**Background**

Biology laboratories wash and stain gels, blots and cell cultures by letting liquid run to and fro over them, often overnight. They need a digital platform rocker: a bench machine that tips a loaded platform like a see-saw, at a tilt and speed keyed in and shown on the machine. It is a middle-priced product, so cost matters, but not ahead of reliable unattended running. We expect to sell 1,500 a year.

**Goals**

- Hold six standard microplates (127.76 x 85.48 mm each) side by side, or dishes, flasks and tubes.
- Carry 4 kg of vessels, with their centre up to 50 mm off the middle.
- Tilt adjustable from 2° to 12° each way, and speed from 2 to 60 cycles a minute, both set at the front without tools.
- Stop level. If power fails, the loaded platform must not drop.

**Constraints**

- Bench space, with the platform swinging: at most 360 mm wide and 450 mm deep, cables apart.
- Vessels stand no higher than 220 mm above the bench, level.
- Mass up to 15 kg, so that one person can move it, yet it must not creep while running.
- At least 25 mm between the moving platform and the hard parts below it, so that fingers are not crushed.
- A dish spilled on top must not reach drive or electronics. Surfaces are wiped with 70% ethanol.
- Works at 5 to 40 °C, as laboratory equipment standards ask.
- Runs from our 24 V, 30 W mains adapter, with a 5.5 x 2.1 mm barrel plug.

We have our own metalworking, finishing and assembly shop, and regular suppliers for castings, extrusions, plastic and rubber mouldings, cut sheet goods, circuit boards, motors and standard parts.

**Design reasoning**

**What the platform asks of the drive**

1. **Working range.** I design for 15° and 70 cycles a minute, with 4.5 kg set 80 mm off centre, so that the brief's limits are not the machine's limits.

2. **Torque.** The vessels' centre is about 80 mm above the rocking axis. Their weight asks 44 N x (80 cos 15° + 80 sin 15°) = 4.3 N m. The platform's own weight adds about 0.2 N m. On a sine motion the peak acceleration is 0.262 rad x (7.33 rad/s)² = 14 rad/s², and with about 0.09 kg m² this adds 1.3 N m. I allow 6.2 N m to cover bellows and friction.

**Setting the tilt from a key**

3. **A stepper sets the angle.** A crank and rod is cheaper, but its radius fixes the tilt. On an 80 mm arm, 2° needs a 2.8 mm crank and 12° needs 16.6 mm, so someone would have to open the machine and move a slide. A stepper that reverses on a sine profile sets tilt by step count and speed by step rate.

4. **Motor and ratio.** The NEMA 23 motor gives 1.2 N m at 2 A. I run it at 1.04 A, which gives 0.62 N m. The 10:1 gearhead, at about 0.79 efficiency, delivers 4.9 N m. A 72 to 36 tooth belt doubles that to about 9.4 N m after losses. The greatest torque is needed at the ends of the swing, where the motor is slowest.

5. **Holding without power.** The motor's power-off brake holds 0.5 N m, or 0.5 x 10 x 2 = 10 N m at the platform, against 4.5 N m of dead weight.

**Keeping the drive dry under a swinging tray**

6. **One central pedestal.** Bearings outside the tray would lower the load's lever. But the tray is 332 mm long over its strap screws. Two 12 mm uprights with 25 mm finger gaps, and a 64 mm panel nose in front, make 470 mm, against 450 allowed. They would also stand in the spill. I put the shaft under the middle, 51 mm below the tray, inside a rubber bellows. Every seal there is then a clamped, still joint.

7. **Motor below, not in line.** Gearhead, motor and brake are 147 mm long. On the shaft's line they would reach 185 mm from the centre, while the bellows is 82.5 mm in radius inside. The belt puts the motor 66.8 mm lower, where it lies through arches in both uprights.

8. **Bellows.** Chloroprene, 1.5 mm thick, six folds. At 15° its height runs from about 52 to 95 mm round a level 75 mm, or 3.6 mm a fold. Two beads on each flange are squeezed from 2 to 1.5 mm between steel rings and their seats.

9. **Deck and hood.** A 2 mm coated steel plate closes the top of the housing. A foam frame under its rim is squeezed from 1.5 to 1 mm. Six welded studs hold the rim down without marking the top. At the back, bare vent slots would take in whatever runs down the wall. A hood moulded on the lower shell stands out 23 mm above slots, switch and socket, and its ends reach 19 mm past the socket. It has no cheeks, so a hand can reach the switch from the side.

**The swinging stack**

10. **Tray.** 3 mm aluminium 5052, 266 x 306 mm, with 19 mm lips. Inside it is 260 x 300 mm; six plates in two columns of three take 255.5 x 256.4 mm. Steel of this thickness would add about 1.5 kg to the moving mass. I leave the corners open to save welding, so the tray does not hold a spill.

11. **Carrier and saddle.** A 6 mm aluminium disc closes the bellows and carries the tray. A bent 4 mm steel saddle joins it to a flat on the 20 mm shaft.

12. **Stops.** At 17° the saddle lands on rubber sleeves, 38 mm out. The sleeves sit on the two tie bars that also space the uprights. Full motor torque gives 9.4 / 0.038 = 250 N there.

13. **Finding level.** A flag on the shaft's end crosses a slotted light sensor. Two flats set the flag roughly, and the controller stores the rest at calibration.

**A base that stays put**

14. **Chassis.** A 10 mm steel plate carries the drive and weighs about 5.2 kg. The 1.3 N m of inertia torque compares with 132 N x 99.5 mm = 13 N m of righting moment about a line of feet. Four 51 mm rubber feet grip the bench.

**A panel for wet gloves**

15. **One unbroken film.** A 0.254 mm polycarbonate overlay with six embossed keys covers two displays and three lamps. Die-cut tape seals it to a moulded bezel.

**Making 1,500 a year**

- Shells and bezel: injection-moulded ABS. Bosses, recesses and locating lip come in one shot; walls are mostly 3 mm, with draft, and one slide forms the rear openings and the hood above them.
- Bellows, feet, mat: moulded rubber, with hollows and tapers that release.
- Tray, saddle, motor plate: laser-cut and bent, inside radius about one thickness, holes clear of the bends.
- Deck, rings, carrier, chassis, flag: laser-cut flat, then drilled or tapped where needed. Studs and clinch nuts go in before coating.
- Uprights: laser blanks, then milled, with bearing seat and spigot holes in one set-up.
- Shaft and tie bars: turned; the shaft is then milled and its seats ground.
- Strap screws: headed brass with moulded nylon heads.
- Overlay: keys formed hot, outline trimmed.
- Straps, tape, foam: die-cut. Buffers: sawn from rubber tube.
- Bought: motor unit, pulleys, belt, 6002 bearings, sensor, displays, switches, socket and fasteners.

**Putting it together**

1. Fit the bearings to the shaft and close the uprights over shaft, tie bars and wave washer. Add saddle, flag, sensor and large pulley.
2. Screw this stand to the chassis. Fit the motor unit and belt, draw the belt tight with two screws, lock the motor plate, and add the main board.
3. Lower the chassis onto the lower shell's pegs. Fit feet, socket, switch and wiring.
4. On the upper shell, fit the panel, gasket and deck, then the bellows with its rings and carrier.
5. Plug in the panel, close the housing, and screw carrier to saddle from above.
6. Fit tray, strap screws and mat. Calibrate level and run under load.

For service, four tray, four carrier and six case screws free the cover with both bellows seals shut.

**Check against the brief**

| Target | Verdict |
|---|---|
| Six microplates | Met; 4.5 mm to spare across the width |
| 4 kg, 50 mm off centre | Met by calculation: the motor gives about 9.4 N m and the belt passes 6.9 N m before a strand goes slack, against 6.2 N m allowed for a heavier case; to be tested |
| 2 to 12°, 2 to 60 a minute, set at the front | Designed for 1 to 15° and 1 to 70 a minute; to be tested under load |
| Stops level | To be tested after calibration |
| Holds without power | Met by calculation at rest: the brake holds 10 N m and the belt 6.9 N m, against 4.5 N m. Not shown in mid-swing, where the brake's catch can overload the belt (see below) |
| 360 x 450 mm | Met: about 318 mm wide at 15°, strap screws included, and 412 mm deep with the hood |
| Vessels at 220 mm or less | Met: 199.5 mm on the mat |
| 15 kg | Met: about 13.5 kg |
| No creeping | To be tested on a wet bench |
| 25 mm finger gap | Met: 39 mm between the bellows' rings at 15°, 35 mm at the stop; more under the tray |
| Spill and ethanol | To be tested: the hood's edge, 182 mm behind the shaft's centre, drips 23 mm clear of the slots at 159 mm and 18 mm clear of the switch at 164 mm |
| 5 to 40 °C | To be tested; the motor driver may reach about 90 °C in a 40 °C room |
| 24 V, 30 W adapter | Socket fits; about 11 W estimated, to be tested |
| Reliable unattended running | Not shown: bellows, belt and bearings need an endurance run under load |
| Middle price | Not costed; parts and labour must be priced at 1,500 a year before release |

**Trade-offs I accept**

- A spill leaves the tray at its corners and lands on the housing's edges or the bench. The hood leads off what runs down the back, but the vent slots under it are open, so a splash from behind, or drops that creep back along its underside, are the weak point. A long plug can also catch its drips. Before release, spills and the motor driver's temperature must be tested with the hood in place. I don't count the spill as settled: if liquid gets in, the hood needs a drip groove and the slots a baffle, neither of which is in the model yet.
- Each belt strand stands at 100 N. Above 200 N x 34.4 mm = 6.9 N m the slack strand goes loose, so a hard run into a stop may make the belt jump. The level sensor then finds the error, but not in a power failure, when the brake can put 10 N m on the belt, and the gearhead's friction adds to that. This stays open: the belt needs at least 10 N m / (2 x 34.4 mm) = 145 N in each strand, or the motor a weaker brake. Either must be worked out, and a power cut at full speed and load tested, before release.
- The brake draws 3.5 W all the time the machine runs.
- The film stiffens the keys to an estimated 3.7 N.
- The bearings only rock through a short arc, so their grease needs a long endurance test.

design.py (build123d, millimetres) builds the pieces and their assembly, and ends with product, the parts list, where each made piece names the folder of its shop programs. Its other words: bodies: what moves as one, the first standing still; joins: how the copies of a body hold; joints: a tree, each at 0 in the pose drawn; holds_by: the pair that keeps a setting, or hand, or load; stops: copies that meet at the end of a range; couples: gears, screws, belts and cables; followers: pushed along until they touch; springs: their two ends; order: each copy with the way it comes from, and how far; show: about six seconds of the product at work; beside: lies by the product; slings: cloth or cord fast to two bodies; carries: the load of its use; yearly: how many are made in a year; spec: the ratings, loads, sizes and flows of such a product; harnesses: wires and cables with their ends, holds and runs, cut to length; tolerances: datums, sizes and fits that matter, by piece. Part 1 of 2:

FILE: design.py
"""Digital platform rocker: a geared stepper swings a tray 15 degrees each way about a shaft inside a bellows."""
from functools import cache
from math import asin, cos, hypot, pi, radians, sin, sqrt, tan

from build123d import *


# Housing; the bellows stands on x = y = 0
HALF_W, FRONT, REAR, CORNER_R, WALL = 130.5, -230, 160, 16, 3
BASE_Z, SEAM_Z, NOSE_Z, SIDE_SEAM_Z, DECK_Z = 15, 49.5, 62, 88, 106
SEAM_RISE = (-214, -148)
SLOPE, NOSE_SLOPE, CREASE_Y, BEVEL_W, BEVEL_H, BLEND_R = 28, 50, -153, 7, 5, 2.5
CAP_DRAFT, TUB_DRAFT, TUB_STEP, CHIN_Y, CHIN_R = 0.75, 1.25, 1.4, -207, 5
LIP_IN, LIP_H, LIP_PLAY = 2.3, 2.8, 0.45
POSTS = [(x, y) for x in (-116, 116) for y in (-132, 5, 142)]
POST_Z, POST_D, POST_BORE, POST_TAPER, POST_FLOOR = 86, 13.8, 9.8, 1.25, 3
FEET = [(x, y) for x in (-99.5, 99.5) for y in (-171, 112)]
FOOT_D, FOOT_R, FOOT_WEB, FOOT_BORE = 51, 1.5, 4, 7.7
PEGS, PEG_HOLE, PEG_H = [(-70, -160), (60, 110)], 12, 14  # pegs that find the chassis its place
SLEEVE_D, SLEEVE_L, WIDE_WASHER = 8, 12, (15, 5.3, 1.2)  # the foot screws tighten on steel
SOCKET_X, SWITCH_X, INLET_Z = 88, 58, 58  # socket for a 5.5 x 2.1 barrel plug, and power switch
HOOD_W, HOOD_Y, HOOD_Z, HOOD_TIP, HOOD_R = 224, REAR + 22, 78, 2, 18  # its edge drips clear of the rear openings
DECK_W, DECK_L, DECK_R, DECK_T, WELL_D = 232, 280, 8, 2, 160
GASKET_IN, GASKET_W, GASKET_T, GASKET_SEAT = 1.5, 5, 1.5, 1  # frame of soft closed-cell foam that keeps spills from under the deck
DECK_SLEEVE_D, DECK_HOLE, DECK_WASHER = 6, 6.6, (12, 4.3, 1)  # the nuts of the lower ring tighten on steel
RIM_PITCH, RIM_STUD_L, RIM_FLANGE = (100, 240), 12, (5.5, 1)  # ISO 13918 PT studs under the deck draw its rim onto the foam
RIM_HOLE, RIM_RELIEF = 5.5, 7.5  # the shell's holes for them, stepped to clear flange and weld

# Panel; u runs across it, v up the slope, depths go in from its face
PANEL_Y, BEZEL_W, BEZEL_H, BEZEL_R, BEZEL_RIM, BEZEL_DISH, BEZEL_WALL = -194, 221, 63, 8, 3, 3, 2.5
BEZEL_LAND, BEZEL_BACK = 0.8, BEZEL_DISH + BEZEL_WALL
OVERLAY_W, OVERLAY_H, OVERLAY_R, KEY, KEY_R, EMBOSS_D = 208, 50, 0.8, 13, 1.5, 12
KEY_V = -16
KEYS = [(u, KEY_V) for u in (-52, -32.5, -12.5, 12.5, 32.5, 52)]
DISPLAYS, DISPLAY_W, DISPLAY_H, DISPLAY_T, SIGHT_H, SIGHT_R = [(-32, 6.5), (32, 6.5)], 50.3, 19, 8, 16, 0.8
LAMPS, LAMP_D = [(-64, 10.5), (-64, 3), (64, 10.5)], 3
FILM, ADHESIVE, KEY_POCKET = 0.254, 0.2, 0.5  # 0.010 inch film
PANEL_BOARD, PANEL_DEPTH, PCB = (160, 50), 12, 1.6
PANEL_SCREWS = [(u, KEY_V) for u in (-66, -22.5, 22.5, 66)] + [(-73, 15), (73, 15)]
KEY_H, KEY_TRAVEL = 9.5, 0.3
KEY_RISE = KEY_H - PANEL_DEPTH + BEZEL_DISH - ADHESIVE  # each embossed key lies on its plunger

# Power switch, a bought unit; depths go in from the rocker's pivot
ROCKER_TILT, ROCKER_HEEL, ROCKER_PIN, PIN_SPAN, STEM_D, STEM_L = 12, (6.5, 1.5), 2, 11.4, 4.6, 6
BLADE_TILT, BLADE_L, BLADE_T, FULCRUM, WELL_DEPTH = 10, 9, 0.4, 8.5, 10
TAB_W, TAB_T, TAB_PITCH, TAB_END = 4.8, 0.8, 7, 18  # DIN 46244 tabs
PLUNGER_D, PLUNGER_L, SPRING_D, SPRING_WIRE, SPRING_SEAT = 3, 5.5, 2.9, 0.45, 2
PLUNGER_REACH = (FULCRUM * cos(radians(BLADE_TILT)) - BLADE_T - PLUNGER_D / 2) / cos(radians(ROCKER_TILT + BLADE_TILT))  # to the centre of its nose
PLUNGER_BACK = PLUNGER_REACH + PLUNGER_D / 2 - PLUNGER_L
CONTACT_DEPTH = FULCRUM + (TAB_PITCH + TAB_T) / 2 * tan(radians(BLADE_TILT))
LEDGE_DEPTH = ROCKER_HEEL[0] * sin(radians(ROCKER_TILT)) + ROCKER_HEEL[1] * cos(radians(ROCKER_TILT))

# Tray and bellows
TRAY_W, TRAY_L, TRAY_H, TRAY_T, TRAY_Z, TRAY_GAP, LIP_R = 266, 306, 19, 3, 187, 12, 4
BEND_R, TRAY_SCREW_R = 3, 50
STRAP_X, STRAP_Y, STRAP_Z, STRAP_POST_D, STRAP_POST_L, STRAP_POST_THREAD = 71, 95, 11.5, 6, 9, 5.5
KNOB_D, KNOB_H, COLLAR_D, COLLAR_H, COLLAR_OUT, STUD_L = 12, 6.4, 7, 3, 0.6, 5  # the stud stops 0.5 before the post's blind thread ends
FOLDS, FIRST_FOLD, FOLD_PITCH, CREST_R, ROOT_R, FOLD_BEND, SKIN = 6, 9.5, 10.5, 97.5, 83.25, 1.2, 1.5
BEADS, BEAD_D = (87, 103.5), 2  # a sealing bead on each side of the flange's holes, squeezed a quarter
FLASH_ARC, FLASH_H = 0.3, 0.25
RING_D, RING_BORE, RING_T, RING_SCREW_R, RING_STUDS, RING_SCREWS = 211, 171, 2, 95, 8, 6
RING_LIP = 2  # a lip on the bellows' neck holds the upper ring against its flange
CARRIER_T = 6
CARRIER_Z = TRAY_Z - CARRIER_T
MAT_W, MAT_L, MAT_T, DIMPLE_PITCH, DIMPLE_H, DIMPLES = 254, 294, 2.5, 17, 7, (15, 17)
STRAP_L, STRAP_W, STRAP_T, STRAP_EYE, STRAP_END = 180, 7, 1.5, 6, 13

# Drive
PIVOT_Z, STOP_ANGLE = 136, 17  # one axis of swing; the buffers lie 2 degrees past the greatest tilt
CHASSIS_W, CHASSIS_Y, CHASSIS_Z, CHASSIS_T = 216, (-183, 140), 24, 10
VENT_AT, VENT_W, VENT_L, VENT_SLOTS = (10, -135), 40, 70, 10  # air and the buzzer's sound pass through chassis and floor
FLOOR_Z = CHASSIS_Z + CHASSIS_T
UPRIGHT_Y, UPRIGHT_T, UPRIGHT_FOOT_X, ARCH_W, ARCH_Z, EAR_R = 26, 12, 43, 62, 100, 9
OUTER_Y = UPRIGHT_Y + UPRIGHT_T
BEARING_BORE, BEARING_D, BEARING_W, BEARING_RELIEF, WAVE_T = 15, 32, 9, 27, 1  # 6002 bearing
FLAG_R, FLAG_T, FLAG_Y, FLAG_HUB, FLAG_PLAY, TENON_W, TENON_L = 26, 2, -44, 20, 0.1, 8, 1.7
SHAFT_D, SHAFT_FLAT, NOSE_D, SEAT_D, SHAFT_Y = 20, 6, 13, 12, (FLAG_Y - TENON_L, 66)
SHOULDERS, JOURNALS = (WAVE_T - UPRIGHT_Y, UPRIGHT_Y), (WAVE_T - UPRIGHT_Y - BEARING_W, OUTER_Y + 1)
KEYWAY_Y, KEYWAY_L, KEYWAY_W, KEYWAY_FIT, KEYWAY_DEPTH = 52, 20, 4, 3.98, 2.5  # DIN 6885 keys
MOTOR_KEY_AT, MOTOR_KEY_L, MOTOR_KEY_W, MOTOR_KEY_DEPTH = 16, 25, 5, 3
SHEET, SADDLE_W, SADDLE_IN, SADDLE_HALF, SADDLE_SCREW_Y = 4, 46, 20, 47, 14
SADDLE_H, SHAFT_FLAT_L = CARRIER_Z - PIVOT_Z, SADDLE_W + 1
CARRIER_SCREWS = [(x, y) for x in (-37, 37) for y in (-16, 16)]
BAR_D, SPIGOT_D, SPIGOT_FIT, SPIGOT_L, BUFFER_D, BUFFER_BORE, BUFFER_L, STOP_ARM = 12, 8, 7.92, 3, 18, 11.2, 20, 38
BAR_END = UPRIGHT_Y + SPIGOT_L - 0.3
BAR_HOLE, NOSE_HOLE, UPRIGHT_HOLE, BREAK = (13, 16), (12, 15), (12, 15), 0.4  # M5 thread and drill depths; chamfers
STOP_REACH = SADDLE_H - SHEET - BUFFER_D / 2
BAR_X = STOP_REACH * sin(radians(STOP_ANGLE)) + STOP_ARM * cos(radians(STOP_ANGLE))
BAR_Z = PIVOT_Z + STOP_REACH * cos(radians(STOP_ANGLE)) - STOP_ARM * sin(radians(STOP_ANGLE))
BELT_PITCH, BIG_TEETH, SMALL_TEETH, BELT_W, BELT_Y, BELT_CENTRES = 3, 72, 36, 15, 57, 66.8  # 300-3GT belt
BIG_R, SMALL_R = (teeth * BELT_PITCH / (2 * pi) - 0.38 for teeth in (BIG_TEETH, SMALL_TEETH))
HUB_D, SET_SCREW_AT, SET_SCREW_L = 30, -12, 6
MOTOR_Z = PIVOT_Z - BELT_CENTRES
MOTOR_W, MOTOR_HOLES, MOTOR_PILOT, MOTOR_THREAD = 57, 47.14, 38.1, 10  # NEMA 23
GEARHEAD_L, MOTOR_L, BRAKE_L, BRAKE_D, MOTOR_SHAFT, MOTOR_SHAFT_L = 53, 56, 38, 54, 14, 30
PLATE_W, PLATE_H, PLATE_SCREWS = 106, 62, [(x, z) for x in (-43, 43) for z in (-9, 20)]
LUG_X, LUG_W, LUG_L, LUG_DROP = 44, 18, 28, 30  # two screws draw the motor plate down by its lugs, to 100 N in each strand of the belt
SENSOR_Z, SENSOR_HOLES = 106, 19
MAIN_BOARD, MAIN_AT, MAIN_HOLES, SPACER_H, SPACER_THREAD = (100, 70), Pos(70, -102) * Rot(0, 0, 90), (90, 60), 8, 7
CLIPS, CLIP_REACH, CLIP_R, CLIP_BORE = [(88, 70), (88, -10), (70, -168)], 8, 3.2, 3.8
M3, M4, M5, SINK_D, SUNK = 3.4, 4.5, 5.5, 9, 0.3  # clearance holes; M4 countersink, and how deep an ISO 7046 head lies in it

UP = (Align.CENTER, Align.CENTER, Align.MIN)
DOWN = (Align.CENTER, Align.CENTER, Align.MAX)
PANEL = Plane((0, PANEL_Y, DECK_Z + (PANEL_Y - CREASE_Y) * tan(radians(SLOPE))), x_dir=(1, 0, 0), z_dir=(0, -sin(radians(SLOPE)), cos(radians(SLOPE))))
BACK = Plane((0, REAR - TUB_STEP + (INLET_Z - SEAM_Z) * tan(radians(TUB_DRAFT)), INLET_Z), x_dir=(1, 0, 0), z_dir=(0, cos(radians(TUB_DRAFT)), -sin(radians(TUB_DRAFT))))
FLIP, TO_FRONT, TO_REAR = Rot(180, 0, 0), Rot(90, 0, 0), Rot(-90, 0, 0)
SWITCH = BACK.location * Pos(SWITCH_X, 0)
ROCKER_OFF = SWITCH * Rot(ROCKER_TILT, 0, 0)
PLUNGER = ROCKER_OFF * Pos(0, 0, -PLUNGER_BACK)
BLADE = SWITCH * Pos(0, 0, -FULCRUM) * Rot(-BLADE_TILT, 0, 0)
STUD_HOLES = [p.position for p in PolarLocations(RING_SCREW_R, RING_STUDS, 180 / RING_STUDS)]
RIM_STUDS = [p.position for p in GridLocations(*RIM_PITCH, 3, 2)]
DECK_NUTS = STUD_HOLES + RIM_STUDS
RING_HOLES = [p.position for p in PolarLocations(RING_SCREW_R, RING_SCREWS, 90)]
TRAY_SCREWS = [p.position for p in PolarLocations(TRAY_SCREW_R, 4)]
SPACERS = [(MAIN_AT * p).position for p in GridLocations(*MAIN_HOLES, 2, 2)]
MOTOR_SCREWS = [p.position for p in GridLocations(MOTOR_HOLES, MOTOR_HOLES, 2, 2)]
MOTOR_KEY = Pos(0, MOTOR_SHAFT / 2 - MOTOR_KEY_DEPTH, MOTOR_KEY_AT) * TO_REAR
TENSION_SCREWS = [(-LUG_X, BELT_Y), (LUG_X, BELT_Y)]
SET_SCREWS = [Pos(0, 0, SET_SCREW_AT) * Rot(0, 0, turn) * TO_REAR for turn in (0, 90)]  # one on the key, one square to it on the shaft
BIG_SEATS, SMALL_SEATS = (SEAT_D / 2 - KEYWAY_DEPTH + KEYWAY_W, SEAT_D / 2), (MOTOR_SHAFT / 2 - MOTOR_KEY_DEPTH + MOTOR_KEY_W, MOTOR_SHAFT / 2)
UPRIGHT_FEET = [(x, y * (UPRIGHT_Y + UPRIGHT_T / 2)) for y in (-1, 1) for x in (-UPRIGHT_FOOT_X, UPRIGHT_FOOT_X)]
STRAP_POSTS = [Rot(0, 0, turn) * Pos(along, -across / 2 + TRAY_T, STRAP_Z) * TO_FRONT
               for turn, across, row in ((0, TRAY_L, (-STRAP_X, STRAP_X)), (90, TRAY_W, (-STRAP_Y, 0, STRAP_Y)), (180, TRAY_L, (-STRAP_X, STRAP_X)), (270, TRAY_W, (-STRAP_Y, 0, STRAP_Y))) for along in row]


# ---- Housing
def plan(z, inset, front=None, radius=CORNER_R):
    """The housing's outline at a height, drawn in by inset."""
    front = FRONT + inset if front is None else front
    with BuildSketch(Plane.XY.offset(z)) as outline:
        with Locations((0, (front + REAR - inset) / 2)):
            RectangleRounded(2 * (HALF_W - inset), REAR - inset - front, radius)
    return outline.sketch


def under_seam(lift=0.0):
    """All that lies below the stepped seam between the shells."""
    with BuildPart() as below:
        with BuildSketch(Plane.YZ):
            Polygon((FRONT - 40, -30), (REAR + 40, -30), (REAR + 40, SIDE_SEAM_Z + lift), (SEAM_RISE[1], SIDE_SEAM_Z + lift),
                    (SEAM_RISE[0], SEAM_Z + lift), (FRONT - 40, SEAM_Z + lift), align=None)
        extrude(amount=HALF_W + 40, both=True)
    return below.part


def lip_room(play):
    """The room of the lip that locates one shell on the other."""
    with BuildPart() as room:
        extrude(plan(0, LIP_IN - play, radius=CORNER_R - LIP_IN + play), DECK_Z)
        add(under_seam(LIP_H + play), mode=Mode.INTERSECT)
    return room.part


def folded(edge, part):
    """Whether two faces meet at an angle along this edge."""
    a, b = (face.normal_at(edge @ 0.5) for face in part.faces() if edge in face.edges())
    return a.get_angle(b) > 5


@cache
def cap(t):
    """The upper shell's body, t under its skin."""
    bevel_w, bevel_h, nose_z, top = BEVEL_W - 0.7 * t, BEVEL_H - 0.5 * t, NOSE_Z - 0.4 * t, DECK_Z - t
    lean = lambda z: t + (z - SEAM_Z) * tan(radians(CAP_DRAFT))
    nose = lambda z: FRONT + lean(nose_z) + (z - nose_z) / tan(radians(NOSE_SLOPE))
    edge, r = HALF_W - lean(top - bevel_h) - bevel_w, CORNER_R - t
    with BuildPart() as body:
        loft([plan(SEAM_Z - 5, lean(SEAM_Z - 5), radius=r), plan(nose_z, lean(nose_z), radius=r),
              plan(top - bevel_h, lean(top - bevel_h), nose(top - bevel_h), r), plan(top, HALF_W - edge, nose(top), r - bevel_w)], ruled=True)
        with BuildSketch(Plane(PANEL.offset(-t).origin, x_dir=(1, 0, 0), z_dir=-PANEL.y_dir)):
            Polygon((-edge, 0), (edge, 0), (edge + 2 * bevel_w, -2 * bevel_h), (edge + 2 * bevel_w, 50), (-edge - 2 * bevel_w, 50), (-edge - 2 * bevel_w, -2 * bevel_h), align=None)
        extrude(amount=80, both=True, mode=Mode.SUBTRACT)
        if not t:
            creases = [e for e in body.edges() if e.center().Z > SEAM_Z and folded(e, body.part)]
            fillet(creases, BLEND_R)
    return body.part


def dish(grow, depth):
    """The bezel's back, a 45 degree frustum, in the panel's frame."""
    with BuildPart() as frustum:
        with BuildSketch(Plane.XY.offset(1)):
            RectangleRounded(BEZEL_W + 2 * grow, BEZEL_H + 2 * grow, BEZEL_R + grow)
        extrude(amount=-1 - depth, taper=45)
    return frustum.part


@cache
def cap_room():
    """The hollow of the upper shell, less the backs of its two recesses."""
    with BuildPart() as room:
        add(cap(WALL))
        with BuildSketch(Plane.XY.offset(DECK_Z - 1)):
            RectangleRounded(DECK_W + 9, DECK_L + 9, DECK_R + 4.5)
        extrude(amount=1 - DECK_T - WALL, taper=40, mode=Mode.SUBTRACT)
        add(PANEL.location * dish(1 + BEZEL_LAND + 1.4 * WALL, BEZEL_BACK + WALL), mode=Mode.SUBTRACT)
    return room.part


def gasket_outline(play=0):
    with BuildSketch() as frame:
        for inset, mode in ((GASKET_IN - play, Mode.ADD), (GASKET_IN + GASKET_W + play, Mode.SUBTRACT)):
            RectangleRounded(DECK_W - 2 * inset, DECK_L - 2 * inset, DECK_R - inset, mode=mode)
    return frame.sketch


@cache
def make_upper_shell():
    with BuildPart() as shell:
        add(cap(0))
        add(cap_room(), mode=Mode.SUBTRACT)
        add(under_seam(), mode=Mode.SUBTRACT)
        add(lip_room(LIP_PLAY), mode=Mode.SUBTRACT)
        # screw bosses
        with Locations(*[(x, y, POST_Z) for x, y in POSTS]):
            Cone(3.5, 3.8, DECK_Z - DECK_T - 0.5 - POST_Z, align=UP)
            Cone(1.45, 1.3, 15.5, align=UP, mode=Mode.SUBTRACT)
        # deck recess with the well for the drive and the gasket's groove
        with BuildSketch(Plane.XY.offset(DECK_Z)):
            RectangleRounded(DECK_W + 1.2, DECK_L + 1.2, DECK_R + 0.6)
        extrude(amount=-DECK_T, taper=3, mode=Mode.SUBTRACT)
        with Locations((0, 0, DECK_Z - DECK_T)):
            Cone(WELL_D / 2, WELL_D / 2 + 0.2, WALL, align=DOWN, mode=Mode.SUBTRACT)
            with Locations(*STUD_HOLES):
                Hole(DECK_HOLE / 2, WALL)
            with Locations(*RIM_STUDS):
                CounterBoreHole(RIM_HOLE / 2, RIM_RELIEF / 2, WALL / 2, WALL)
        extrude(Pos(0, 0, DECK_Z - DECK_T) * gasket_outline(1), -GASKET_SEAT, mode=Mode.SUBTRACT)
        # bezel seat, and its opening along the mould's pull
        add(PANEL.location * dish(1 + BEZEL_LAND + 0.2, BEZEL_BACK), mode=Mode.SUBTRACT)
        with BuildSketch(Plane.XY.offset(DECK_Z - 10)):
            with Locations(tuple(PANEL.offset(-BEZEL_BACK).origin)[:2]):
                RectangleRounded(PANEL_BOARD[0] + 6, 41, 5)
        extrude(amount=-35, taper=2, mode=Mode.SUBTRACT)
    return shell.part


@cache
def tub(t):
    """The lower shell's body, t under its skin."""
    lean = lambda z: TUB_STEP + t + (SEAM_Z - z) * tan(radians(TUB_DRAFT))
    r = CORNER_R - TUB_STEP - t
    with BuildPart() as body:
        loft([plan(BASE_Z + t, lean(BASE_Z + t), CHIN_Y + t / 2, r), plan(SEAM_Z, lean(SEAM_Z), radius=r), plan(DECK_Z, lean(DECK_Z), radius=r)], ruled=True)
        fillet(body.faces().sort_by(Axis.Z)[0].edges(), CHIN_R - t)
    return body.part


def rear_hood():
    """A roof over the rear openings, with draft for the slide that forms both."""
    with BuildPart() as hood:
        with BuildSketch(Plane.YZ.offset(-HOOD_W / 2)):
            Polygon((REAR - 2, HOOD_Z), (HOOD_Y, HOOD_Z - 0.2), (HOOD_Y, HOOD_Z - 0.2 + HOOD_TIP), (REAR - 2, HOOD_Z + WALL), align=None)
        extrude(amount=HOOD_W)
        fillet(hood.edges().filter_by(Axis.Z).group_by(Axis.Y)[-1], HOOD_R)
    return hood.part


def rear_openings(depth):
    """Holes for socket and switch, and vent slots, in the rear wall."""
    with BuildPart() as holes:
        with BuildSketch(BACK):
            with Locations((SOCKET_X, 0)):
                Circle(4.1)
            with Locations((SWITCH_X, 0)):
                Rectangle(13, 19.2)
            with Locations((-35, 0)), GridLocations(9, 0, 12, 1):
                SlotOverall(26, 3, rotation=90)
        extrude(amount=depth, both=True)
    return holes.part


@cache
def make_lower_shell():
    floor = BASE_Z + WALL
    with BuildPart() as shell:
        add(tub(0))
        add(tub(WALL), mode=Mode.SUBTRACT)
        add(under_seam() + lip_room(0), mode=Mode.INTERSECT)
        # hollow screw posts, chassis seats, pegs and floor vents
        with Locations(*[(x, y, BASE_Z) for x, y in POSTS]):
            with Locations((0, 0, 1)):
                Cone(POST_D / 2, POST_D / 2 - POST_TAPER, POST_Z - BASE_Z - 1, align=UP)
            Cone(POST_BORE / 2, POST_BORE / 2 - POST_TAPER, POST_Z - POST_FLOOR - BASE_Z, align=UP, mode=Mode.SUBTRACT)
            Cylinder(2, POST_Z, align=UP, mode=Mode.SUBTRACT)
        with BuildSketch(Plane.XY.offset(floor)):
            with Locations(*FEET):
                Circle(17)
                Circle(15, mode=Mode.SUBTRACT)
                Circle(SLEEVE_D / 2 + 2.5)
                Rectangle(32, 1.8)
                Rectangle(1.8, 32)
        extrude(amount=CHASSIS_Z - floor, taper=1)
        with Locations(*[(x, y, BASE_Z) for x, y in FEET]):
            Cone(SLEEVE_D / 2 + 0.3, SLEEVE_D / 2 + 0.45, CHASSIS_Z - BASE_Z, align=UP, mode=Mode.SUBTRACT)
        with Locations(*[(x, y, floor) for x, y in PEGS]):
            Cone(PEG_HOLE / 2 - 0.2, PEG_HOLE / 2 - 0.7, PEG_H, align=UP)
            Cone(PEG_HOLE / 2 - 2.2, PEG_HOLE / 2 - 2, PEG_H, align=UP, mode=Mode.SUBTRACT)
        with BuildSketch(Plane.XY.offset(BASE_Z)):
            with Locations(VENT_AT), GridLocations(0, VENT_L / VENT_SLOTS, 1, VENT_SLOTS):
                SlotOverall(VENT_W, 3.5)
        extrude(amount=WALL, mode=Mode.SUBTRACT)
        add(rear_hood())
        add(rear_openings(WALL + 1), mode=Mode.SUBTRACT)
    return shell.part


def make_foot():
    r = FOOT_D / 2
    with BuildPart() as foot:
        with BuildSketch(Plane.XZ) as section:
            Polygon((8.5, 0), (r, 0), (r - 1.2, BASE_Z), (19.5, BASE_Z), (19, 5), (13, 5), (12.5, BASE_Z), (FOOT_BORE / 2, BASE_Z),
                    (FOOT_BORE / 2, BASE_Z - FOOT_WEB), (8, BASE_Z - FOOT_WEB), align=None)  # hollows
            fillet([v for v in section.vertices() if v.Y < 6], FOOT_R)
        revolve(axis=Axis.Z)
    return foot.part


def make_deck():
    with BuildPart() as deck:
        with BuildSketch():
            RectangleRounded(DECK_W, DECK_L, DECK_R)
            Circle(WELL_D / 2, mode=Mode.SUBTRACT)
            with Locations(*STUD_HOLES):
                Circle(DECK_HOLE / 2, mode=Mode.SUBTRACT)
        extrude(amount=DECK_T)
    return deck.part


def make_gasket():
    with BuildPart() as gasket:
        extrude(gasket_outline(), GASKET_T)
    return gasket.part


# ---- Panel
def make_bezel():
    with BuildPart() as bezel:
        add(dish(1 + BEZEL_LAND, BEZEL_BACK))
        with BuildSketch():
            RectangleRounded(BEZEL_W, BEZEL_H, BEZEL_R)
        extrude(amount=-BEZEL_BACK, mode=Mode.INTERSECT)
        with BuildSketch():
            RectangleRounded(BEZEL_W - 2 * BEZEL_RIM, BEZEL_H - 2 * BEZEL_RIM, BEZEL_R - BEZEL_RIM)
        extrude(amount=-BEZEL_DISH, taper=45, mode=Mode.SUBTRACT)
        # board bosses, pockets that stop the keys, and openings
        with Locations(*[(u, v, -PANEL_DEPTH) for u, v in PANEL_SCREWS]):
            Cone(2.6, 2.75, PANEL_DEPTH - BEZEL_BACK, align=UP)
            Cone(1.03, 0.95, 7, align=UP, mode=Mode.SUBTRACT)
        with BuildSketch(Plane.XY.offset(-BEZEL_DISH)):
            with Locations(*KEYS):
                RectangleRounded(KEY, KEY, KEY_R)
        extrude(amount=-KEY_POCKET, mode=Mode.SUBTRACT)
        with BuildSketch(Plane.XY.offset(-BEZEL_DISH)):
            with Locations(*DISPLAYS):
                RectangleRounded(DISPLAY_W + 1, DISPLAY_H + 1, 0.5)
            with Locations(*LAMPS):
                Circle(2)
            with Locations(*KEYS):
                Circle(2.4)
        extrude(amount=-BEZEL_WALL, mode=Mode.SUBTRACT)
    return bezel.part


def key_pads(z):
    """The six round embossed keys, standing on a face of the film."""
    with BuildPart() as pads:
        with Locations(*[(u, v, z) for u, v in KEYS]):
            Cone(EMBOSS_D / 2, EMBOSS_D / 2 - 2 * KEY_RISE, KEY_RISE, align=UP)
    return pads.part


def make_overlay():
    """One unbroken film, which seals the panel."""
    with BuildPart() as overlay:
        with BuildSketch():
            RectangleRounded(OVERLAY_W, OVERLAY_H, OVERLAY_R)
        extrude(amount=FILM)
        add(key_pads(FILM))
        add(key_pads(0), mode=Mode.SUBTRACT)
    return overlay.part


def make_adhesive():
    """Double-sided tape that bonds the film all round its keys, digits and lamps, and leaves these free."""
    with BuildPart() as tape:
        with BuildSketch():
            RectangleRounded(OVERLAY_W, OVERLAY_H, OVERLAY_R)
            with Locations(*KEYS):
                RectangleRounded(KEY, KEY, KEY_R, mode=Mode.SUBTRACT)
            with Locations(*DISPLAYS):
                RectangleRounded(DISPLAY_W, SIGHT_H, SIGHT_R, mode=Mode.SUBTRACT)
            with Locations(*LAMPS):
                Circle(LAMP_D / 2, mode=Mode.SUBTRACT)
        extrude(amount=ADHESIVE)
    return tape.part


def bare_board(size, holes, d):
    with BuildPart() as board:
        with BuildSketch():
            RectangleRounded(*size, 2)
            with Locations(*holes):
                Circle(d / 2, mode=Mode.SUBTRACT)
        extrude(amount=PCB)
    return board.part


def make_panel_board():
    return bare_board(PANEL_BOARD, PANEL_SCREWS, 2.7)


def make_main_board():
    return bare_board(MAIN_BOARD, GridLocations(*MAIN_HOLES, 2, 2).locations, 3.2)


# ---- Tray and bellows
def lip_section(width):
    """The tray's section between two opposite lips."""
    with BuildSketch() as section:
        with Locations((0, TRAY_H)):
            RectangleRounded(width, 2 * TRAY_H, BEND_R + TRAY_T)
            RectangleRounded(width - 2 * TRAY_T, 2 * (TRAY_H - TRAY_T), BEND_R, mode=Mode.SUBTRACT)
        Rectangle(width, 2 * TRAY_H, mode=Mode.INTERSECT)
    return section.sketch


def make_tray():
    x, y, bend = TRAY_W / 2, TRAY_L / 2, BEND_R + TRAY_T
    with BuildPart() as tray:
        extrude(Plane.XZ * lip_section(TRAY_W), y - TRAY_GAP, both=True)
        extrude(Plane.YZ * lip_section(TRAY_L), x - TRAY_GAP, both=True)
        with BuildSketch() as floor:
            Rectangle(2 * (x - bend), 2 * (y - bend))
            chamfer(floor.vertices(), TRAY_GAP - bend)
        extrude(amount=TRAY_T)
        fillet([e for e in tray.edges().group_by(Axis.Z)[-1] if e.length < 2 * TRAY_T], LIP_R)
        with Locations(*STRAP_POSTS):
            Hole(STRAP_POST_D / 2, TRAY_T + 1)
        with Locations((0, 0, TRAY_T)), Locations(*TRAY_SCREWS):
            CounterSinkHole(M4 / 2, SINK_D / 2, TRAY_T, 90)
    return tray.part


def make_strap_stud():
    with BuildPart() as stud:
        Cylinder(2, STUD_L, align=DOWN)
        chamfer(stud.edges().sort_by(Axis.Z)[0], 0.4)
        Cylinder(COLLAR_D / 2, COLLAR_H, align=UP)  # knurled inside the head
    return stud.part


def make_strap_knob():
    with BuildPart() as knob:
        with Locations((0, 0, COLLAR_OUT)):
            Cone(KNOB_D / 2, KNOB_D / 2 - 0.1, KNOB_H, align=UP)
        fillet(knob.edges().sort_by(Axis.Z)[-1], 1.5)
        Cylinder(COLLAR_D / 2, COLLAR_H, align=UP, mode=Mode.SUBTRACT)
        add(Pos(0, 0, COLLAR_OUT + KNOB_H) * cross_recess(5, 2.2), mode=Mode.SUBTRACT)
    return knob.part


def bellows_line():
    """The middle of the bellows' wall, from the lower flange to the upper; z = 0 is the deck."""
    height, flange_r = CARRIER_Z - DECK_Z, BEADS[-1]
    crest, root = CREST_R - SKIN / 2 - FOLD_BEND, ROOT_R + FOLD_BEND
    span = hypot(crest - root, FOLD_PITCH / 2)
    flank = asin(FOLD_PITCH / 2 / span) - asin(2 * FOLD_BEND / span)
    tip, neck_r = FOLD_BEND / sin(flank), RING_BORE / 2 - SKIN
    drop = (crest + tip - neck_r) * tan(flank)
    folds = [(root - tip if k % 2 else crest + tip, FIRST_FOLD + k * FOLD_PITCH / 2) for k in range(2 * FOLDS - 1)]
    return [(flange_r, SKIN / 2), (neck_r, SKIN / 2), (neck_r, FIRST_FOLD - drop), *folds, (neck_r, folds[-1][1] + drop), (neck_r, height - SKIN / 2), (flange_r, height - SKIN / 2)]


def bellows_section(flash):
    """The wall, with the flash that stands on its folds at the mould's seam."""
    with BuildSketch(Plane.XZ) as section:
        with BuildLine():
            FilletPolyline(bellows_line(), radius=FOLD_BEND)
            offset(amount=SKIN / 2)
        make_face()
        with Locations(*[(r, z) for r in BEADS for z in (SKIN / 2, CARRIER_Z - DECK_Z - SKIN / 2)]):
            Circle(BEAD_D / 2)
        with Locations((RING_BORE / 2, CARRIER_Z - DECK_Z - RING_T - 1.5 * SKIN)):
            SlotOverall(2 * RING_LIP, SKIN)
        if flash:
            with BuildLine():
                FilletPolyline(bellows_line()[2:-2], radius=FOLD_BEND)
                offset(amount=SKIN / 2 + flash, side=Side.RIGHT)
            make_face()
    return section.sketch


@cache
def make_bellows():
    sectors = [(bellows_section(FLASH_H), -FLASH_ARC / 2, FLASH_ARC), (bellows_section(0), FLASH_ARC / 2, 180 - FLASH_ARC)]
    with BuildPart() as bellows:
        for seam in (90, 270):
            for section, start, arc in sectors:
                revolve(Rot(0, 0, seam + start) * section, Axis.Z, arc)
        with Locations(*STUD_HOLES):
            Hole(DECK_HOLE / 2, SKIN + 0.5)
        with Locations(*[p + (0, 0, CARRIER_Z - DECK_Z) for p in RING_HOLES]):
            Hole(M4 / 2, SKIN + 0.5)
    return bellows.part


def clamp_ring(places, hole):
    with BuildPart() as ring:
        with BuildSketch():
            Circle(RING_D / 2)
            Circle(RING_BORE / 2, mode=Mode.SUBTRACT)
            with Locations(*places):
                Circle(hole / 2, mode=Mode.SUBTRACT)
        extrude(amount=RING_T)
    return ring.part


def make_lower_ring():
    return clamp_ring(STUD_HOLES, 4)  # for M4 clinch studs


def make_upper_ring():
    return clamp_ring(RING_HOLES, 5.4)  # for M4 clinch nuts


def make_carrier():
    with BuildPart() as carrier:
        Cylinder(RING_D / 2, CARRIER_T, align=UP)
        with Locations((0, 0, CARRIER_T)):
            with Locations(*RING_HOLES, *CARRIER_SCREWS):
                CounterSinkHole(M4 / 2, SINK_D / 2, CARRIER_T, 90)
            with Locations(*TRAY_SCREWS):
                Hole(2)
    return carrier.part


@cache
def make_mat():
    with BuildPart() as mat:
        with BuildSketch():
            RectangleRounded(MAT_W, MAT_L, 8)
        extrude(amount=MAT_T)
        with Locations((0, 0, MAT_T)), GridLocations(DIMPLE_PITCH, DIMPLE_PITCH, *DIMPLES):
            Cone(3, 1.5, DIMPLE_H, align=UP)
    return mat.part


def make_strap():
    with BuildPart() as strap:
        with BuildSketch() as outline:
            Rectangle(STRAP_L - STRAP_END, STRAP_W)
            with GridLocations(STRAP_L - STRAP_END, 0, 2, 1):
                Circle(STRAP_END / 2)
            fillet([v for v in outline.vertices() if abs(v.Y) > 1], 8)
            with GridLocations(STRAP_L - STRAP_END, 0, 2, 1):
                Circle(STRAP_EYE / 2, mode=Mode.SUBTRACT)
        extrude(amount=STRAP_T)
    return strap.part


# ---- Drive
def make_chassis():
    with BuildPart() as chassis:
        with BuildSketch():
            with Locations((0, sum(CHASSIS_Y) / 2)):
                RectangleRounded(CHASSIS_W, CHASSIS_Y[1] - CHASSIS_Y[0], 8)
            with Locations(VENT_AT):
                RectangleRounded(VENT_W, VENT_L, 6, mode=Mode.SUBTRACT)
            for places, d in ((FEET + TENSION_SCREWS, 5), (UPRIGHT_FEET, M5), (CLIPS, 4), (SPACERS, 2.5), (PEGS, PEG_HOLE)):
                with Locations(*places):
                    Circle(d / 2, mode=Mode.SUBTRACT)
        extrude(amount=CHASSIS_T)
        with Locations((0, 0, CHASSIS_T)), Locations(*SPACERS):
            Hole(1.5, SPACER_THREAD)
    return chassis.part


def upright_outline(sole):
    """An arch over the motor; y is the height above the bench."""
    with BuildSketch() as outline:
        with Locations((0, sole)):
            Rectangle(2 * (BAR_X + EAR_R), BAR_Z + EAR_R - sole, align=(Align.CENTER, Align.MIN))
        fillet(outline.vertices().group_by(Axis.Y)[-1], EAR_R)
        RectangleRounded(ARCH_W, 2 * ARCH_Z, 4, mode=Mode.SUBTRACT)
    return outline.sketch


def make_upright():
    """z = 0 is the inner face."""
    with BuildPart() as upright:
        extrude(upright_outline(FLOOR_Z), -UPRIGHT_T)
        with Locations((0, PIVOT_Z)):
            CounterBoreHole(BEARING_RELIEF / 2, BEARING_D / 2, BEARING_W)
        with Locations((-BAR_X, BAR_Z), (BAR_X, BAR_Z)):
            CounterBoreHole(M5 / 2, SPIGOT_D / 2, SPIGOT_L)
        chamfer([edge for wire in upright.faces().sort_by(Axis.Z)[-1].inner_wires() for edge in wire.edges()], BREAK)
        with Locations(*[(x, MOTOR_Z + z) for x, z in PLATE_SCREWS]):
            Hole(2.5)
        with Locations((0, SENSOR_Z)), GridLocations(SENSOR_HOLES, 0, 2, 1):
            Hole(1.5)
        with Locations(*[Pos(x, FLOOR_Z, -UPRIGHT_T / 2) * TO_FRONT for x in (-UPRIGHT_FOOT_X, UPRIGHT_FOOT_X)]):
            add(tapped_hole(*UPRIGHT_HOLE), mode=Mode.SUBTRACT)
    return upright.part


def tapped_hole(thread, depth, d=5, drill=4.2):
    """A blind tapped hole going down from z = 0."""
    with BuildPart() as hole:
        with BuildSketch(Plane.XZ):
            Polygon((0, 0), (0, -depth - 0.25 * drill), (drill / 2, -depth), (drill / 2, -thread), (d / 2, -thread), (d / 2, 0), align=None)
        revolve(axis=Axis.Z)
    return hole.part


def make_tie_bar():
    with BuildPart() as bar:
        Cylinder(BAR_D / 2, 2 * UPRIGHT_Y)
        Cylinder(SPIGOT_FIT / 2, 2 * BAR_END)
        chamfer([e for e in bar.edges().filter_by(GeomType.CIRCLE) if abs(e.center().Z) > UPRIGHT_Y + 1 or e.radius > SPIGOT_D / 2], BREAK)
        with Locations(Pos(0, 0, BAR_END), FLIP * Pos(0, 0, BAR_END)):
            add(tapped_hole(*BAR_HOLE), mode=Mode.SUBTRACT)
    return bar.part


def make_buffer():
    with BuildPart() as buffer:
        Cylinder(BUFFER_D / 2, BUFFER_L)
        Cylinder(BUFFER_BORE / 2, BUFFER_L, mode=Mode.SUBTRACT)
    return buffer.part


def make_shaft():
    """Along y, in place about the pivot."""
    steps = [(SHAFT_Y[0], JOURNALS[0], NOSE_D), (JOURNALS[0], SHOULDERS[0], BEARING_BORE), (*SHOULDERS, SHAFT_D), (SHOULDERS[1], JOURNALS[1], BEARING_BORE), (JOURNALS[1], SHAFT_Y[1], SEAT_D)]
    with BuildPart() as shaft:
        with BuildSketch() as section:
            Polygon((0, SHAFT_Y[0]), *[(d / 2, y) for start, end, d in steps for y in (start, end)], (0, SHAFT_Y[1]), align=None)
            chamfer([v for v in section.vertices() if any(hypot(v.X - d / 2, v.Y - (end if end > 0 else start)) < 0.01 for start, end, d in steps if d != SHAFT_D)], BREAK)
        revolve(axis=Axis.Y)
        with Locations((0, 0, SHAFT_FLAT)):
            Box(SHAFT_D, SHAFT_FLAT_L, SHAFT_D, align=UP, mode=Mode.SUBTRACT)
        with GridLocations(0, 2 * SADDLE_SCREW_Y, 1, 2):
            Hole(2.5)
        with BuildSketch(Plane.XY.offset(SEAT_D / 2 - KEYWAY_DEPTH)):
            with Locations((0, KEYWAY_Y)):
                SlotOverall(KEYWAY_L, KEYWAY_FIT, rotation=90)
        extrude(amount=SEAT_D, mode=Mode.SUBTRACT)
        # a tenon, parallel to the saddle's flat, sets the flag
        with Locations(*[Rot(0, turn, 0) * Pos(0, SHAFT_Y[0], TENON_W / 2) for turn in (0, 180)]):
            Box(SHAFT_D, 2 * TENON_L, SHAFT_D, align=UP, mode=Mode.SUBTRACT)
        add(Pos(0, SHAFT_Y[0]) * TO_FRONT * tapped_hole(*NOSE_HOLE), mode=Mode.SUBTRACT)
    return shaft.part


def make_saddle():
    """A hat section, in place about the pivot."""
    half = [(SADDLE_IN + SHEET / 2, SHAFT_FLAT + SHEET / 2), (SADDLE_IN + SHEET / 2, SADDLE_H - SHEET / 2), (SADDLE_HALF + SHEET, SADDLE_H - SHEET / 2)]
    with BuildPart() as saddle:
        with BuildSketch(Plane.XZ):
            with BuildLine():
                FilletPolyline(*[(-x, z) for x, z in reversed(half)], *half, radius=1.5 * SHEET)
                offset(amount=SHEET / 2)
            make_face()
            Rectangle(2 * SADDLE_HALF, 4 * SADDLE_H, mode=Mode.INTERSECT)
        extrude(amount=SADDLE_W / 2, both=True)
        with GridLocations(0, 2 * SADDLE_SCREW_Y, 1, 2):
            Hole(M5 / 2)
        with Locations(*CARRIER_SCREWS):
            Hole(2)
    return saddle.part


def plate_outline(lug_end):
    """The motor plate's face, with its two lugs running down to lug_end."""
    with BuildSketch() as outline:
        RectangleRounded(PLATE_W, PLATE_H, 4)
        with GridLocations(2 * LUG_X, 0, 2, 1):
            with Locations((0, 2.5 * SHEET - LUG_DROP)):
                RectangleRounded(LUG_W + 2 * SHEET, PLATE_H, 1.5, align=(Align.CENTER, Align.MAX), mode=Mode.SUBTRACT)
            Rectangle(LUG_W, lug_end, align=(Align.CENTER, Align.MAX))
        Circle(MOTOR_PILOT / 2 + 0.2, mode=Mode.SUBTRACT)
        with Locations(*MOTOR_SCREWS):
            Circle(M5 / 2, mode=Mode.SUBTRACT)
        with Locations(*PLATE_SCREWS):
            SlotCenterToCenter(4, M5, rotation=90, mode=Mode.SUBTRACT)
    return outline.sketch


def make_motor_plate():
    with BuildPart() as plate:
        extrude(plate_outline(LUG_DROP - 2 * SHEET), SHEET)
        with BuildSketch(Plane.YZ.offset(-LUG_X), Plane.YZ.offset(LUG_X)):
            with Locations((2 * SHEET - LUG_DROP, 2 * SHEET)):
                Circle(2 * SHEET)
                Circle(SHEET, mode=Mode.SUBTRACT)
                Rectangle(2 * SHEET, 2 * SHEET, align=Align.MAX, mode=Mode.INTERSECT)
            with Locations((-LUG_DROP, 2 * SHEET)):
                Rectangle(SHEET, LUG_L - 2 * SHEET, align=Align.MIN)
        extrude(amount=LUG_W / 2, both=True)
        with Locations(*[Pos(x, -LUG_DROP, y - OUTER_Y) * TO_FRONT for x, y in TENSION_SCREWS]):
            Hole(M5 / 2, SHEET)
    return plate.part


def make_flag():
    """Its straight edge cuts the sensor's beam when the tray is level; the controller stores the last half degree."""
    with BuildPart() as flag:
        with BuildSketch():
            Circle(FLAG_R)
            Polygon((0, 0), (0, -2 * FLAG_R), (1.6 * FLAG_R, -2 * FLAG_R), align=None, mode=Mode.INTERSECT)
            Circle(FLAG_HUB / 2)
        extrude(amount=FLAG_T)
        with BuildSketch():
            Circle((NOSE_D + FLAG_PLAY) / 2)
            Rectangle(FLAG_HUB, TENON_W + FLAG_PLAY, mode=Mode.INTERSECT)
        extrude(amount=FLAG_T, mode=Mode.SUBTRACT)
    return flag.part


# ---- Bought parts
def cross_recess(d, depth):
    with BuildPart() as recess:
        with BuildSketch():
            Rectangle(d + 1, d / 4.5)
            Rectangle(d / 4.5, d + 1)
        extrude(amount=-depth)
        Cone(d / 4, d / 2, depth, align=DOWN, mode=Mode.INTERSECT)
    return recess.part


def hex_socket(flats, depth):
    with BuildPart() as socket:
        with BuildSketch():
            RegularPolygon(flats / 2, 6, major_radius=False)
        extrude(amount=-depth)
    return socket.part


def make_screw(d, length, head_d, head_h, socket=0):
    """A socket cap screw, or without socket a cross-recessed pan head."""
    with BuildPart() as screw:
        Cylinder(head_d / 2, head_h, align=UP)
        fillet(screw.edges().sort_by(Axis.Z)[-1], head_h * (0.1 if socket else 0.55))
        Cylinder(d / 2, length, align=DOWN)
        add(Pos(0, 0, head_h) * (hex_socket(socket, head_h / 2) if socket else cross_recess(d, head_h * 0.6)), mode=Mode.SUBTRACT)
    return screw.part


def make_countersunk_screw(length):
    with BuildPart() as screw:
        Cylinder(2, length, align=DOWN)
        Cone(2, 4.48, 2.48, align=DOWN)
        add(hex_socket(2.5, 1.8), mode=Mode.SUBTRACT)
    return screw.part


def make_sealing_screw(length):
    with BuildPart() as screw:
        Cylinder(2, length, align=DOWN)
        Cone(2, SINK_D / 2 - SUNK, SINK_D / 2 - SUNK - 2, align=DOWN)  # the O-ring in its groove is drawn as part of the head
        add(cross_recess(4.4, 2), mode=Mode.SUBTRACT)
    return screw.part


def make_set_screw(length):
    with BuildPart() as screw:
        Cylinder(2, length, align=DOWN)
        add(hex_socket(2, 2.3), mode=Mode.SUBTRACT)
    return screw.part


def make_ring(outer, bore, height):
    with BuildPart() as ring:
        Cylinder(outer / 2, height, align=UP)
        Hole(bore / 2)
    return ring.part


def make_clinch_nut():
    with BuildPart() as nut:
        Cylinder(3.95, 2, align=UP)
        Cylinder(2.7, 0.9, align=DOWN)
        Hole(2)
    return nut.part


def make_clinch_stud():
    with BuildPart() as stud:
        Cylinder(2, 16, align=UP)
    return stud.part


def make_weld_stud():
    with BuildPart() as stud:
        Cylinder(RIM_FLANGE[0] / 2, RIM_FLANGE[1], align=DOWN)
        Cylinder(2, RIM_STUD_L, align=DOWN)
    return stud.part


def make_strap_post():
    with BuildPart() as post:
        Cylinder(STRAP_POST_D / 2, STRAP_POST_L, align=UP)
        Cylinder(STRAP_POST_D / 2 + 0.05, TRAY_T, align=UP)  # the hexagon head that clinches into the lip is drawn as a tight shank
        with Locations((0, 0, STRAP_POST_L)):
            add(tapped_hole(STRAP_POST_THREAD, STRAP_POST_THREAD + 1.5, 4, 3.3), mode=Mode.SUBTRACT)
    return post.part


def make_spacer():
    with BuildPart() as spacer:
        add(Pos(0, 0, SPACER_H) * hex_socket(5.5, SPACER_H))
        Cylinder(1.5, 6, align=DOWN)
        with Locations((0, 0, SPACER_H)):
            Hole(1.5, 6)
    return spacer.part


def make_motor():
    """Gearhead, stepper and brake, one behind the other."""
    with BuildPart() as motor:
        with BuildSketch():
            RectangleRounded(MOTOR_W, MOTOR_W, 4)
        extrude(amount=-GEARHEAD_L)
        with BuildSketch(Plane.XY.offset(-GEARHEAD_L)) as stator:
            Rectangle(MOTOR_W, MOTOR_W)
            chamfer(stator.vertices(), 9)
        extrude(amount=-MOTOR_L)
        with Locations((0, 0, -GEARHEAD_L - MOTOR_L)):
            Cylinder(BRAKE_D / 2, BRAKE_L, align=DOWN)
        Cylinder(MOTOR_PILOT / 2, 1.6, align=UP)
        with Locations(*MOTOR_SCREWS):
            Hole(2.5, MOTOR_THREAD)
        Hole(MOTOR_SHAFT / 2 + 0.05, MOTOR_SHAFT_L)
    return motor.part


def make_motor_shaft():
    with BuildPart() as shaft:
        Cylinder(MOTOR_SHAFT / 2, 2 * MOTOR_SHAFT_L)
        add(MOTOR_KEY * make_key(MOTOR_KEY_W, MOTOR_KEY_L), mode=Mode.SUBTRACT)
    return shaft.part


def make_pulley(radius, teeth, seats, key_w, hub_l, flanged):
    """z = 0 is the belt's middle; the hub lies below, the keyway toward +y."""
    face, (key_top, bore_r) = BELT_W + 2, seats
    with BuildPart() as pulley:
        with BuildSketch():
            Circle(radius)
            with PolarLocations(radius - 0.3, teeth):
                Circle(0.9, mode=Mode.SUBTRACT)
        extrude(amount=face / 2, both=True)
        with Locations((0, 0, -face / 2)):
            Cylinder(HUB_D / 2, hub_l, align=DOWN)
        if flanged:
            with Locations(Pos(0, 0, face / 2), FLIP * Pos(0, 0, face / 2)):
                Cylinder(radius + 2.5, 1, align=UP)
        Box(key_w, key_top + 0.3, 3 * face, align=(Align.CENTER, Align.MIN, Align.CENTER), mode=Mode.SUBTRACT)
        Hole(bore_r)
        with Locations(*SET_SCREWS):
            Cylinder(2, HUB_D, align=UP, mode=Mode.SUBTRACT)
    return pulley.part

def make_belt():
    lean = (BIG_R - SMALL_R) / BELT_CENTRES
    with BuildPart() as belt:
        with BuildSketch():
            for back, mode in ((1.2, Mode.ADD), (0, Mode.SUBTRACT)):
                big, small, across = BIG_R + back, SMALL_R + back, sqrt(1 - lean**2)
                Circle(big, mode=mode)
                with Locations((0, -BELT_CENTRES)):
                    Circle(small, mode=mode)
                Polygon((-big * across, -big * lean), (-small * across, -BELT_CENTRES - small * lean), (small * across, -BELT_CENTRES - small * lean), (big * across, -big * lean), align=None, mode=mode)
        extrude(amount=BELT_W / 2, both=True)
    return belt.part


def make_key(width, length):
    with BuildPart() as key:
        with BuildSketch():
            SlotOverall(length, width, rotation=90)
        extrude(amount=width)
    return key.part


def make_sensor():
    """Lies on the upright; y = 0 is the line of its screws."""
    with BuildPart() as sensor:
        Box(SENSOR_HOLES + 7, 7, 3, align=UP)
        with Locations((0, 2)):
            Box(9, 16, 13, align=UP)
        with Locations((0, 2, -OUTER_Y - FLAG_Y + FLAG_T / 2)):
            Box(10, 10, 5, align=(Align.CENTER, Align.MIN, Align.CENTER), mode=Mode.SUBTRACT)
        with GridLocations(SENSOR_HOLES, 0, 2, 1):
            Hole(M3 / 2)
    return sensor.part


def make_display(clock):
    """In the clock type the last two digits are turned round, so that the middle points make a colon."""
    bars = [(0.9 * k, 6.3 * k, 0) for k in (-1, 0, 1)] + [(3.5 * side + 0.45 * k, 3.15 * k, 82) for side in (-1, 1) for k in (-1, 1)]
    with BuildPart() as display:
        Box(DISPLAY_W, DISPLAY_H, DISPLAY_T, align=UP)
        with BuildSketch(Plane.XY.offset(DISPLAY_T)):
            with Locations(*[Pos(12.7 * (k - 1.5), 0) * Rot(0, 0, 180 if clock and k > 1 else 0) for k in range(4)]):
                with Locations(*[Pos(x, y) * Rot(0, 0, turn) for x, y, turn in bars]):
                    SlotOverall(5.3, 1.3)
                with Locations((4.7, -6.3)):
                    Circle(0.7)
        extrude(amount=-1, mode=Mode.SUBTRACT)
    return display.part


def make_key_switch():
    with BuildPart() as switch:
        Box(6, 6, 3.5, align=UP)
        with Locations((0, 0, 2.5 - KEY_TRAVEL)):
            Cylinder(1.8, 3, align=UP, mode=Mode.SUBTRACT)
    return switch.part


def make_key_plunger():
    with BuildPart() as plunger:
        with Locations((0, 0, 2.5)):
            Cylinder(1.75, KEY_H - 2.5, align=UP)
    return plunger.part


def make_power_switch():
    with BuildPart() as switch:
        Box(12.8, 19, 11, align=DOWN)
        Box(15, 21, 2, align=UP)
        with BuildSketch(Plane.YZ.offset(-2.5)):
            Polygon((-10.2, -WALL - 0.05), (-9.4, -9), (9.4, -9), (10.2, -WALL - 0.05), align=None)
        extrude(amount=5)
        # ledges that stop the rocker, eyes for its pins, and the well that keeps the blade in place
        with Locations((0, 0, -LEDGE_DEPTH)):
            Box(10.2, 16.4, 8, align=UP, mode=Mode.SUBTRACT)
        Cylinder(ROCKER_PIN / 2 + 0.05, PIN_SPAN + 0.2, rotation=(0, 90, 0), mode=Mode.SUBTRACT)
        Box(TAB_W + 0.2, BLADE_L + 0.2, WELL_DEPTH, align=DOWN, mode=Mode.SUBTRACT)
        add([make_common_terminal(), make_contact_terminal()], mode=Mode.SUBTRACT)
    return switch.part


def make_power_rocker():
    heel, under = ROCKER_HEEL
    with BuildPart() as rocker:
        with BuildSketch(Plane.YZ):
            Polygon((-7.4, 3.6), (-heel, -under), (heel, -under), (7.4, 3.6), (0, 3), align=None)
        extrude(amount=5.05, both=True)
        Cylinder(ROCKER_PIN / 2, PIN_SPAN, rotation=(0, 90, 0))
        Cylinder(STEM_D / 2, STEM_L, align=DOWN)
        with Locations((0, 0, SPRING_SEAT)):
            Cylinder(PLUNGER_D / 2 + 0.05, SPRING_SEAT + STEM_L, align=DOWN, mode=Mode.SUBTRACT)
    return rocker.part


def make_rocker_plunger():
    with BuildPart() as plunger:
        Cylinder(PLUNGER_D / 2, PLUNGER_L - PLUNGER_D / 2, align=DOWN)
        with Locations((0, 0, PLUNGER_D / 2 - PLUNGER_L)):
            Sphere(PLUNGER_D / 2)
    return plunger.part


def make_contact_blade():
    """A see-saw: it tips over, with the click, as the plunger passes its fulcrum."""
    with BuildPart() as blade:
        Box(TAB_W, BLADE_L, BLADE_T, align=UP)
    return blade.part


def make_common_terminal():
    """Cranked to the middle, where its edge is the blade's fulcrum; the open blade rests on the crank."""
    inner, outer = (TAB_PITCH - TAB_T) / 2, (TAB_PITCH + TAB_T) / 2
    with BuildPart() as terminal:
        with BuildSketch(Plane.YZ):
            Polygon((outer, -TAB_END), (outer, -CONTACT_DEPTH), (TAB_T / 2, -CONTACT_DEPTH), (0, -FULCRUM), (-TAB_T / 2, -CONTACT_DEPTH),
                    (-TAB_T / 2, -WELL_DEPTH), (inner, -WELL_DEPTH), (inner, -TAB_END), align=None)
        extrude(amount=TAB_W / 2, both=True)
    return terminal.part


def make_contact_terminal():
    with BuildPart() as terminal:
        with Locations((0, -TAB_PITCH / 2, -CONTACT_DEPTH)):
            Box(TAB_W, TAB_T, TAB_END - CONTACT_DEPTH, align=DOWN)  # its silver tip is drawn as part of it
    return terminal.part


def make_socket():
    with BuildPart() as socket:
        Cylinder(5, 2, align=UP)
        Cylinder(4, 8, align=DOWN)
        Cylinder(3.25, 13, align=DOWN)
        with BuildSketch(Plane.XY.offset(2)):
            Circle(2.8)
            Circle(1, mode=Mode.SUBTRACT)
        extrude(amount=-9.5, mode=Mode.SUBTRACT)
    return socket.part


def make_nut(d, flats, height):
    with BuildPart() as nut:
        add(Pos(0, 0, height) * hex_socket(flats, height))
        Hole(d / 2)
    return nut.part


def make_cable_clip():
    with BuildPart() as clip:
        Box(10, 10, 2, align=UP)
        Box(CLIP_REACH, 10, 1.2, align=(Align.MIN, Align.CENTER, Align.MIN))
        with Locations(Pos(CLIP_REACH, 0, CLIP_R) * TO_FRONT):
            Cylinder(CLIP_R, 10)
            Hole(CLIP_BORE / 2)
        Hole(M4 / 2)
    return clip.part


if __name__ == "__main__":
    foot, upright, tie_bar, buffer, strap = make_foot(), make_upright(), make_tie_bar(), make_buffer(), make_strap()
    clinch_stud, deck_sleeve, deck_washer, deck_nut = make_clinch_stud(), make_ring(DECK_SLEEVE_D, 4.3, SKIN + DECK_T + WALL), make_ring(*DECK_WASHER), make_nut(4, 7, 5)
    strap_post, strap_stud, strap_knob, clinch_nut = make_strap_post(), make_strap_stud(), make_strap_knob(), make_clinch_nut()
    set_screw, key_switch, key_plunger, spacer, cable_clip = make_set_screw(SET_SCREW_L), make_key_switch(), make_key_plunger(), make_spacer(), make_cable_clip()
    m5_long, m5_short, m4_pan, m3_pan = make_screw(5, 20, 8.5, 5, 4), make_screw(5, 12, 8.5, 5, 4), make_screw(4, 10, 8, 3.1), make_screw(3, 6, 5.6, 2.4)
    case_screw, panel_screw, sealing_screw, m4_flat = make_screw(3.5, 13, 6.6, 2.9), make_screw(2.5, 8, 4.8, 2.1), make_sealing_screw(10), make_countersunk_screw(12)
    washer, inner_ring, outer_ring = make_ring(10, 5.3, 1), make_ring(20.4, BEARING_BORE, BEARING_W), make_ring(BEARING_D, 20.5, BEARING_W)
    sleeve, wide_washer, m3_long, weld_stud = make_ring(SLEEVE_D, 5.3, SLEEVE_L), make_ring(*WIDE_WASHER), make_screw(3, 8, 5.6, 2.4), make_weld_stud()
    pivot, panel, back = Pos(0, 0, PIVOT_Z), PANEL.location, BACK.location
    board_face = panel * Pos(0, 0, -PANEL_DEPTH)
    motor_face = Pos(0, OUTER_Y, MOTOR_Z) * TO_REAR * Rot(0, 0, 180)
    big_pulley, small_pulley = (Pos(0, BELT_Y, z) * TO_REAR * Rot(0, 0, 180) for z in (PIVOT_Z, MOTOR_Z))
    sensor = Pos(0, -OUTER_Y, SENSOR_Z) * TO_FRONT
    bearings = [pivot * Pos(0, y, 0) * turn for y, turn in zip(SHOULDERS, (TO_FRONT, TO_REAR))]
    lower_ring, upper_ring = Pos(0, 0, DECK_Z + SKIN), Pos(0, 0, CARRIER_Z - SKIN) * FLIP
